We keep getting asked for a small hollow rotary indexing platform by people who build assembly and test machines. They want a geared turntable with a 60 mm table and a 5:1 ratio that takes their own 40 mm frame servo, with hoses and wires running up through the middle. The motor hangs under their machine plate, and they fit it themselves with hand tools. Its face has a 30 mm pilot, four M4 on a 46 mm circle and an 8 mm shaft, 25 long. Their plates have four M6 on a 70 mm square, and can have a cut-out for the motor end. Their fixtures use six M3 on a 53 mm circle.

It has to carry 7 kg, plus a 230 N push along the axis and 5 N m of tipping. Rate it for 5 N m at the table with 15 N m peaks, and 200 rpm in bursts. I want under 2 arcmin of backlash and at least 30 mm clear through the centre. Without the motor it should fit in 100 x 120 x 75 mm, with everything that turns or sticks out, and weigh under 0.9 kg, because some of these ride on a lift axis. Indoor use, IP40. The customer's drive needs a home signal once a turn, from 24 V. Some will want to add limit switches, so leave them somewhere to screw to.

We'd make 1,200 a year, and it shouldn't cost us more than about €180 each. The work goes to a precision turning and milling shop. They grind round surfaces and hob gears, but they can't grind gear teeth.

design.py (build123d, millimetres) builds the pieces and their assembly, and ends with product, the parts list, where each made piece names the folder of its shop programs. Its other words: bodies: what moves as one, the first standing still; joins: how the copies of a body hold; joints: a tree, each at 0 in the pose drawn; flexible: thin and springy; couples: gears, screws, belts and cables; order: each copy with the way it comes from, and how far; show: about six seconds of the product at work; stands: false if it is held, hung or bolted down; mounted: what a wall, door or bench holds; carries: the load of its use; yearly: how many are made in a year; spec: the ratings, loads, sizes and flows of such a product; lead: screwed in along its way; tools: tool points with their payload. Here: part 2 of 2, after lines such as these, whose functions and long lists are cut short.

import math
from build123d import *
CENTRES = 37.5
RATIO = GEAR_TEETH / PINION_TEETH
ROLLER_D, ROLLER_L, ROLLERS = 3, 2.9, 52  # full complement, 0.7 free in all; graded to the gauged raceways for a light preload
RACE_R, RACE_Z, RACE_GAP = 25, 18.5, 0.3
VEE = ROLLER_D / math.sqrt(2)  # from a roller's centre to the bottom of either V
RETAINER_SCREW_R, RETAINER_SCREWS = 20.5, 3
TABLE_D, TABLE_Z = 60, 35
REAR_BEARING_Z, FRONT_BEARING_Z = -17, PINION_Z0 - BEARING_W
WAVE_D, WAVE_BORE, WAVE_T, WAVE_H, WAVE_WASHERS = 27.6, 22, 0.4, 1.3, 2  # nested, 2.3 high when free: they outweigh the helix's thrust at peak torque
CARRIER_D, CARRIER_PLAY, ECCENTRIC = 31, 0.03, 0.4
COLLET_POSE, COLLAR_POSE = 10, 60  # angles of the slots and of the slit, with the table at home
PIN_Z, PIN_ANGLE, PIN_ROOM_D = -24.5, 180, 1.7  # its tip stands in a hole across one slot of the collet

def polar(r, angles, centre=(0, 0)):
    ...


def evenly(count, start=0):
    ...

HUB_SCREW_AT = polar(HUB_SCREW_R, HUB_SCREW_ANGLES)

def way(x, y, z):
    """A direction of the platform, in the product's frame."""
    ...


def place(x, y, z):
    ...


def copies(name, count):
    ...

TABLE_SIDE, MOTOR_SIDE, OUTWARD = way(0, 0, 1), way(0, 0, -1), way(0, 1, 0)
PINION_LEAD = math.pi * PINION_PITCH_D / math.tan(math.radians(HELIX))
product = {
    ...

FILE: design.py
    "joints": [
        {"name": "table", "type": "hinge", "on": "frame", "moves": "table", "at": place(0, 0, RACE_Z), "axis": TABLE_SIDE},
        {"name": "input", "type": "hinge", "on": "frame", "moves": "input", "at": place(0, CENTRES, FRONT_BEARING_Z), "axis": TABLE_SIDE},
    ],
    "couples": [{"follows": "table", "drive": "input", "ratio": -1 / RATIO, "between": ["Ring gear-1", "Input shaft-1"]}],
    # The platform is sold without a motor, so it has no drive. Motor, encoder, their cables and the emergency stop
    # belong to the host's servo drive. The only rail here is the host's 24 V DC, 15 mA, for the home sensor:
    # the host's lead plugs into the sensor's keyed socket (24 V, 0 V, open collector to the drive's home input).
    "tools": [{"on": "Table-1", "at": place(0, 0, TABLE_Z), "payload_kg": 7}],
    "order": [
        {"group": "bearing", "steps": [
            {"put": ["Table-1"]},
            {"put": ["Ring gear-1"], "from": MOTOR_SIDE, "travel": 15},
            # Table and sleeve stand face down on the two steps of a nest; a magazine feeds the rollers, already crossed
            {"put": ["Inner sleeve-1"], "from": MOTOR_SIDE, "travel": 30},
            *[{"put": [name], "path": [way(*inward, -VEE), way(0, 0, -20)]} for name, inward in zip(copies("Roller", ROLLERS), polar(-VEE, evenly(ROLLERS)))],
            {"put": ["Retainer ring-1"], "from": MOTOR_SIDE, "travel": 20},
            {"put": copies("Retainer screw", RETAINER_SCREWS), "from": MOTOR_SIDE, "travel": 25},
        ]},
        {"group": "cartridge", "steps": [
            {"put": ["Input shaft-1"]},
            {"put": ["Bearing inner ring-2", "Bearing outer ring-2"], "from": MOTOR_SIDE, "travel": 35},
            {"put": ["Bearing spacer-1"], "from": MOTOR_SIDE, "travel": 30},
            {"put": ["Bearing carrier-1"], "from": MOTOR_SIDE, "travel": 35},
            *[{"put": [name], "from": MOTOR_SIDE, "travel": 25} for name in reversed(copies("Wave washer", WAVE_WASHERS))],
            {"put": ["Bearing inner ring-1", "Bearing outer ring-1"], "from": MOTOR_SIDE, "travel": 25},
            {"put": ["Circlip-1"], "from": MOTOR_SIDE, "travel": 15},
            {"put": ["Clamp collar-1"], "from": MOTOR_SIDE, "travel": 15},
            {"put": ["Collar pin-1"], "from": way(*polar(1, [COLLET_POSE + PIN_ANGLE])[0], 0), "travel": 15},
            {"put": ["Collar screw-1"], "from": way(*polar(1, [COLLAR_POSE + 90])[0], 0), "travel": 20},
        ]},
        {"group": "sensor", "steps": [
            {"put": ["Sensor bracket-1"]},
            {"put": copies("Clinch nut", 2), "from": TABLE_SIDE, "travel": 20},
            {"put": ["Home sensor-1"], "from": TABLE_SIDE, "travel": 20},
            {"put": copies("Sensor washer", 2), "from": TABLE_SIDE, "travel": 20},
            {"put": copies("Sensor screw", 2), "from": TABLE_SIDE, "travel": 20},
        ]},
        {"put": ["Housing-1"]},
        {"put": ["@bearing"], "from": TABLE_SIDE, "travel": 25},
        {"put": copies("Hub screw", len(HUB_SCREW_AT)), "from": MOTOR_SIDE, "travel": 30},
        {"put": ["Outer seal-1"], "from": TABLE_SIDE, "travel": 25},
        {"put": ["Inner seal-1"], "from": TABLE_SIDE, "travel": 15},
        {"put": ["@cartridge"], "from": MOTOR_SIDE, "travel": 30, "lead": PINION_LEAD, "at": place(ECCENTRIC, CENTRES, 0)},
        # With these screws snug, the carrier is turned until the mesh just closes at its tightest place; they are tightened,
        # and the backlash is gauged round the table. The motor flange then goes on, or is changed, without loading the carrier.
        {"put": copies("Lock screw", 4), "from": MOTOR_SIDE, "travel": 25},
        {"put": ["Motor flange-1"], "from": MOTOR_SIDE, "travel": 25},
        {"put": copies("Flange screw", 4), "from": MOTOR_SIDE, "travel": 30},
        {"put": ["Access plug-1"], "from": OUTWARD, "travel": 10},
        {"put": ["Access plug-2"], "from": way(0, -1, 0), "travel": 10},
        {"put": ["Home flag-1"], "from": TABLE_SIDE, "travel": 15},
        {"put": copies("Flag screw", 2), "from": OUTWARD, "travel": 10},
        {"put": ["@sensor"], "from": OUTWARD, "travel": 25},
        {"put": copies("Bracket screw", 2), "from": TABLE_SIDE, "travel": 20},
    ],
    "show": [step for k in range(1, 5) for step in ({"move": {"input": 90 * RATIO * k}, "seconds": 1.2}, {"move": {"input": 90 * RATIO * k}, "seconds": 0.3})],
    "stands": False,
    "mounted": ["Housing-1"],
    "carries": [{"on": ["Table-1"], "newtons": 230, "way": MOTOR_SIDE}, {"on": ["Table-1"], "newtons": 70}],
    "spec": {
        "grams": 740,
        "ip": 40,
        "mates": [["Motor flange-1", "PCD 46"], ["Housing-1", "holes 70"], ["Table-1", "PCD 53"]],
        "loads": [{"joint": "table", "newton_metres": 15}],  # peak; 5 is rated
        # One turn of the input at its rated torque; a 100 W servo gives that as a peak, and 1.5 N m at the table for good
        "work": [{"drive": "input", "by": "motor", "out": "table", "travel": 72, "newtons": 5000, "rated": 1100}],
    },
}
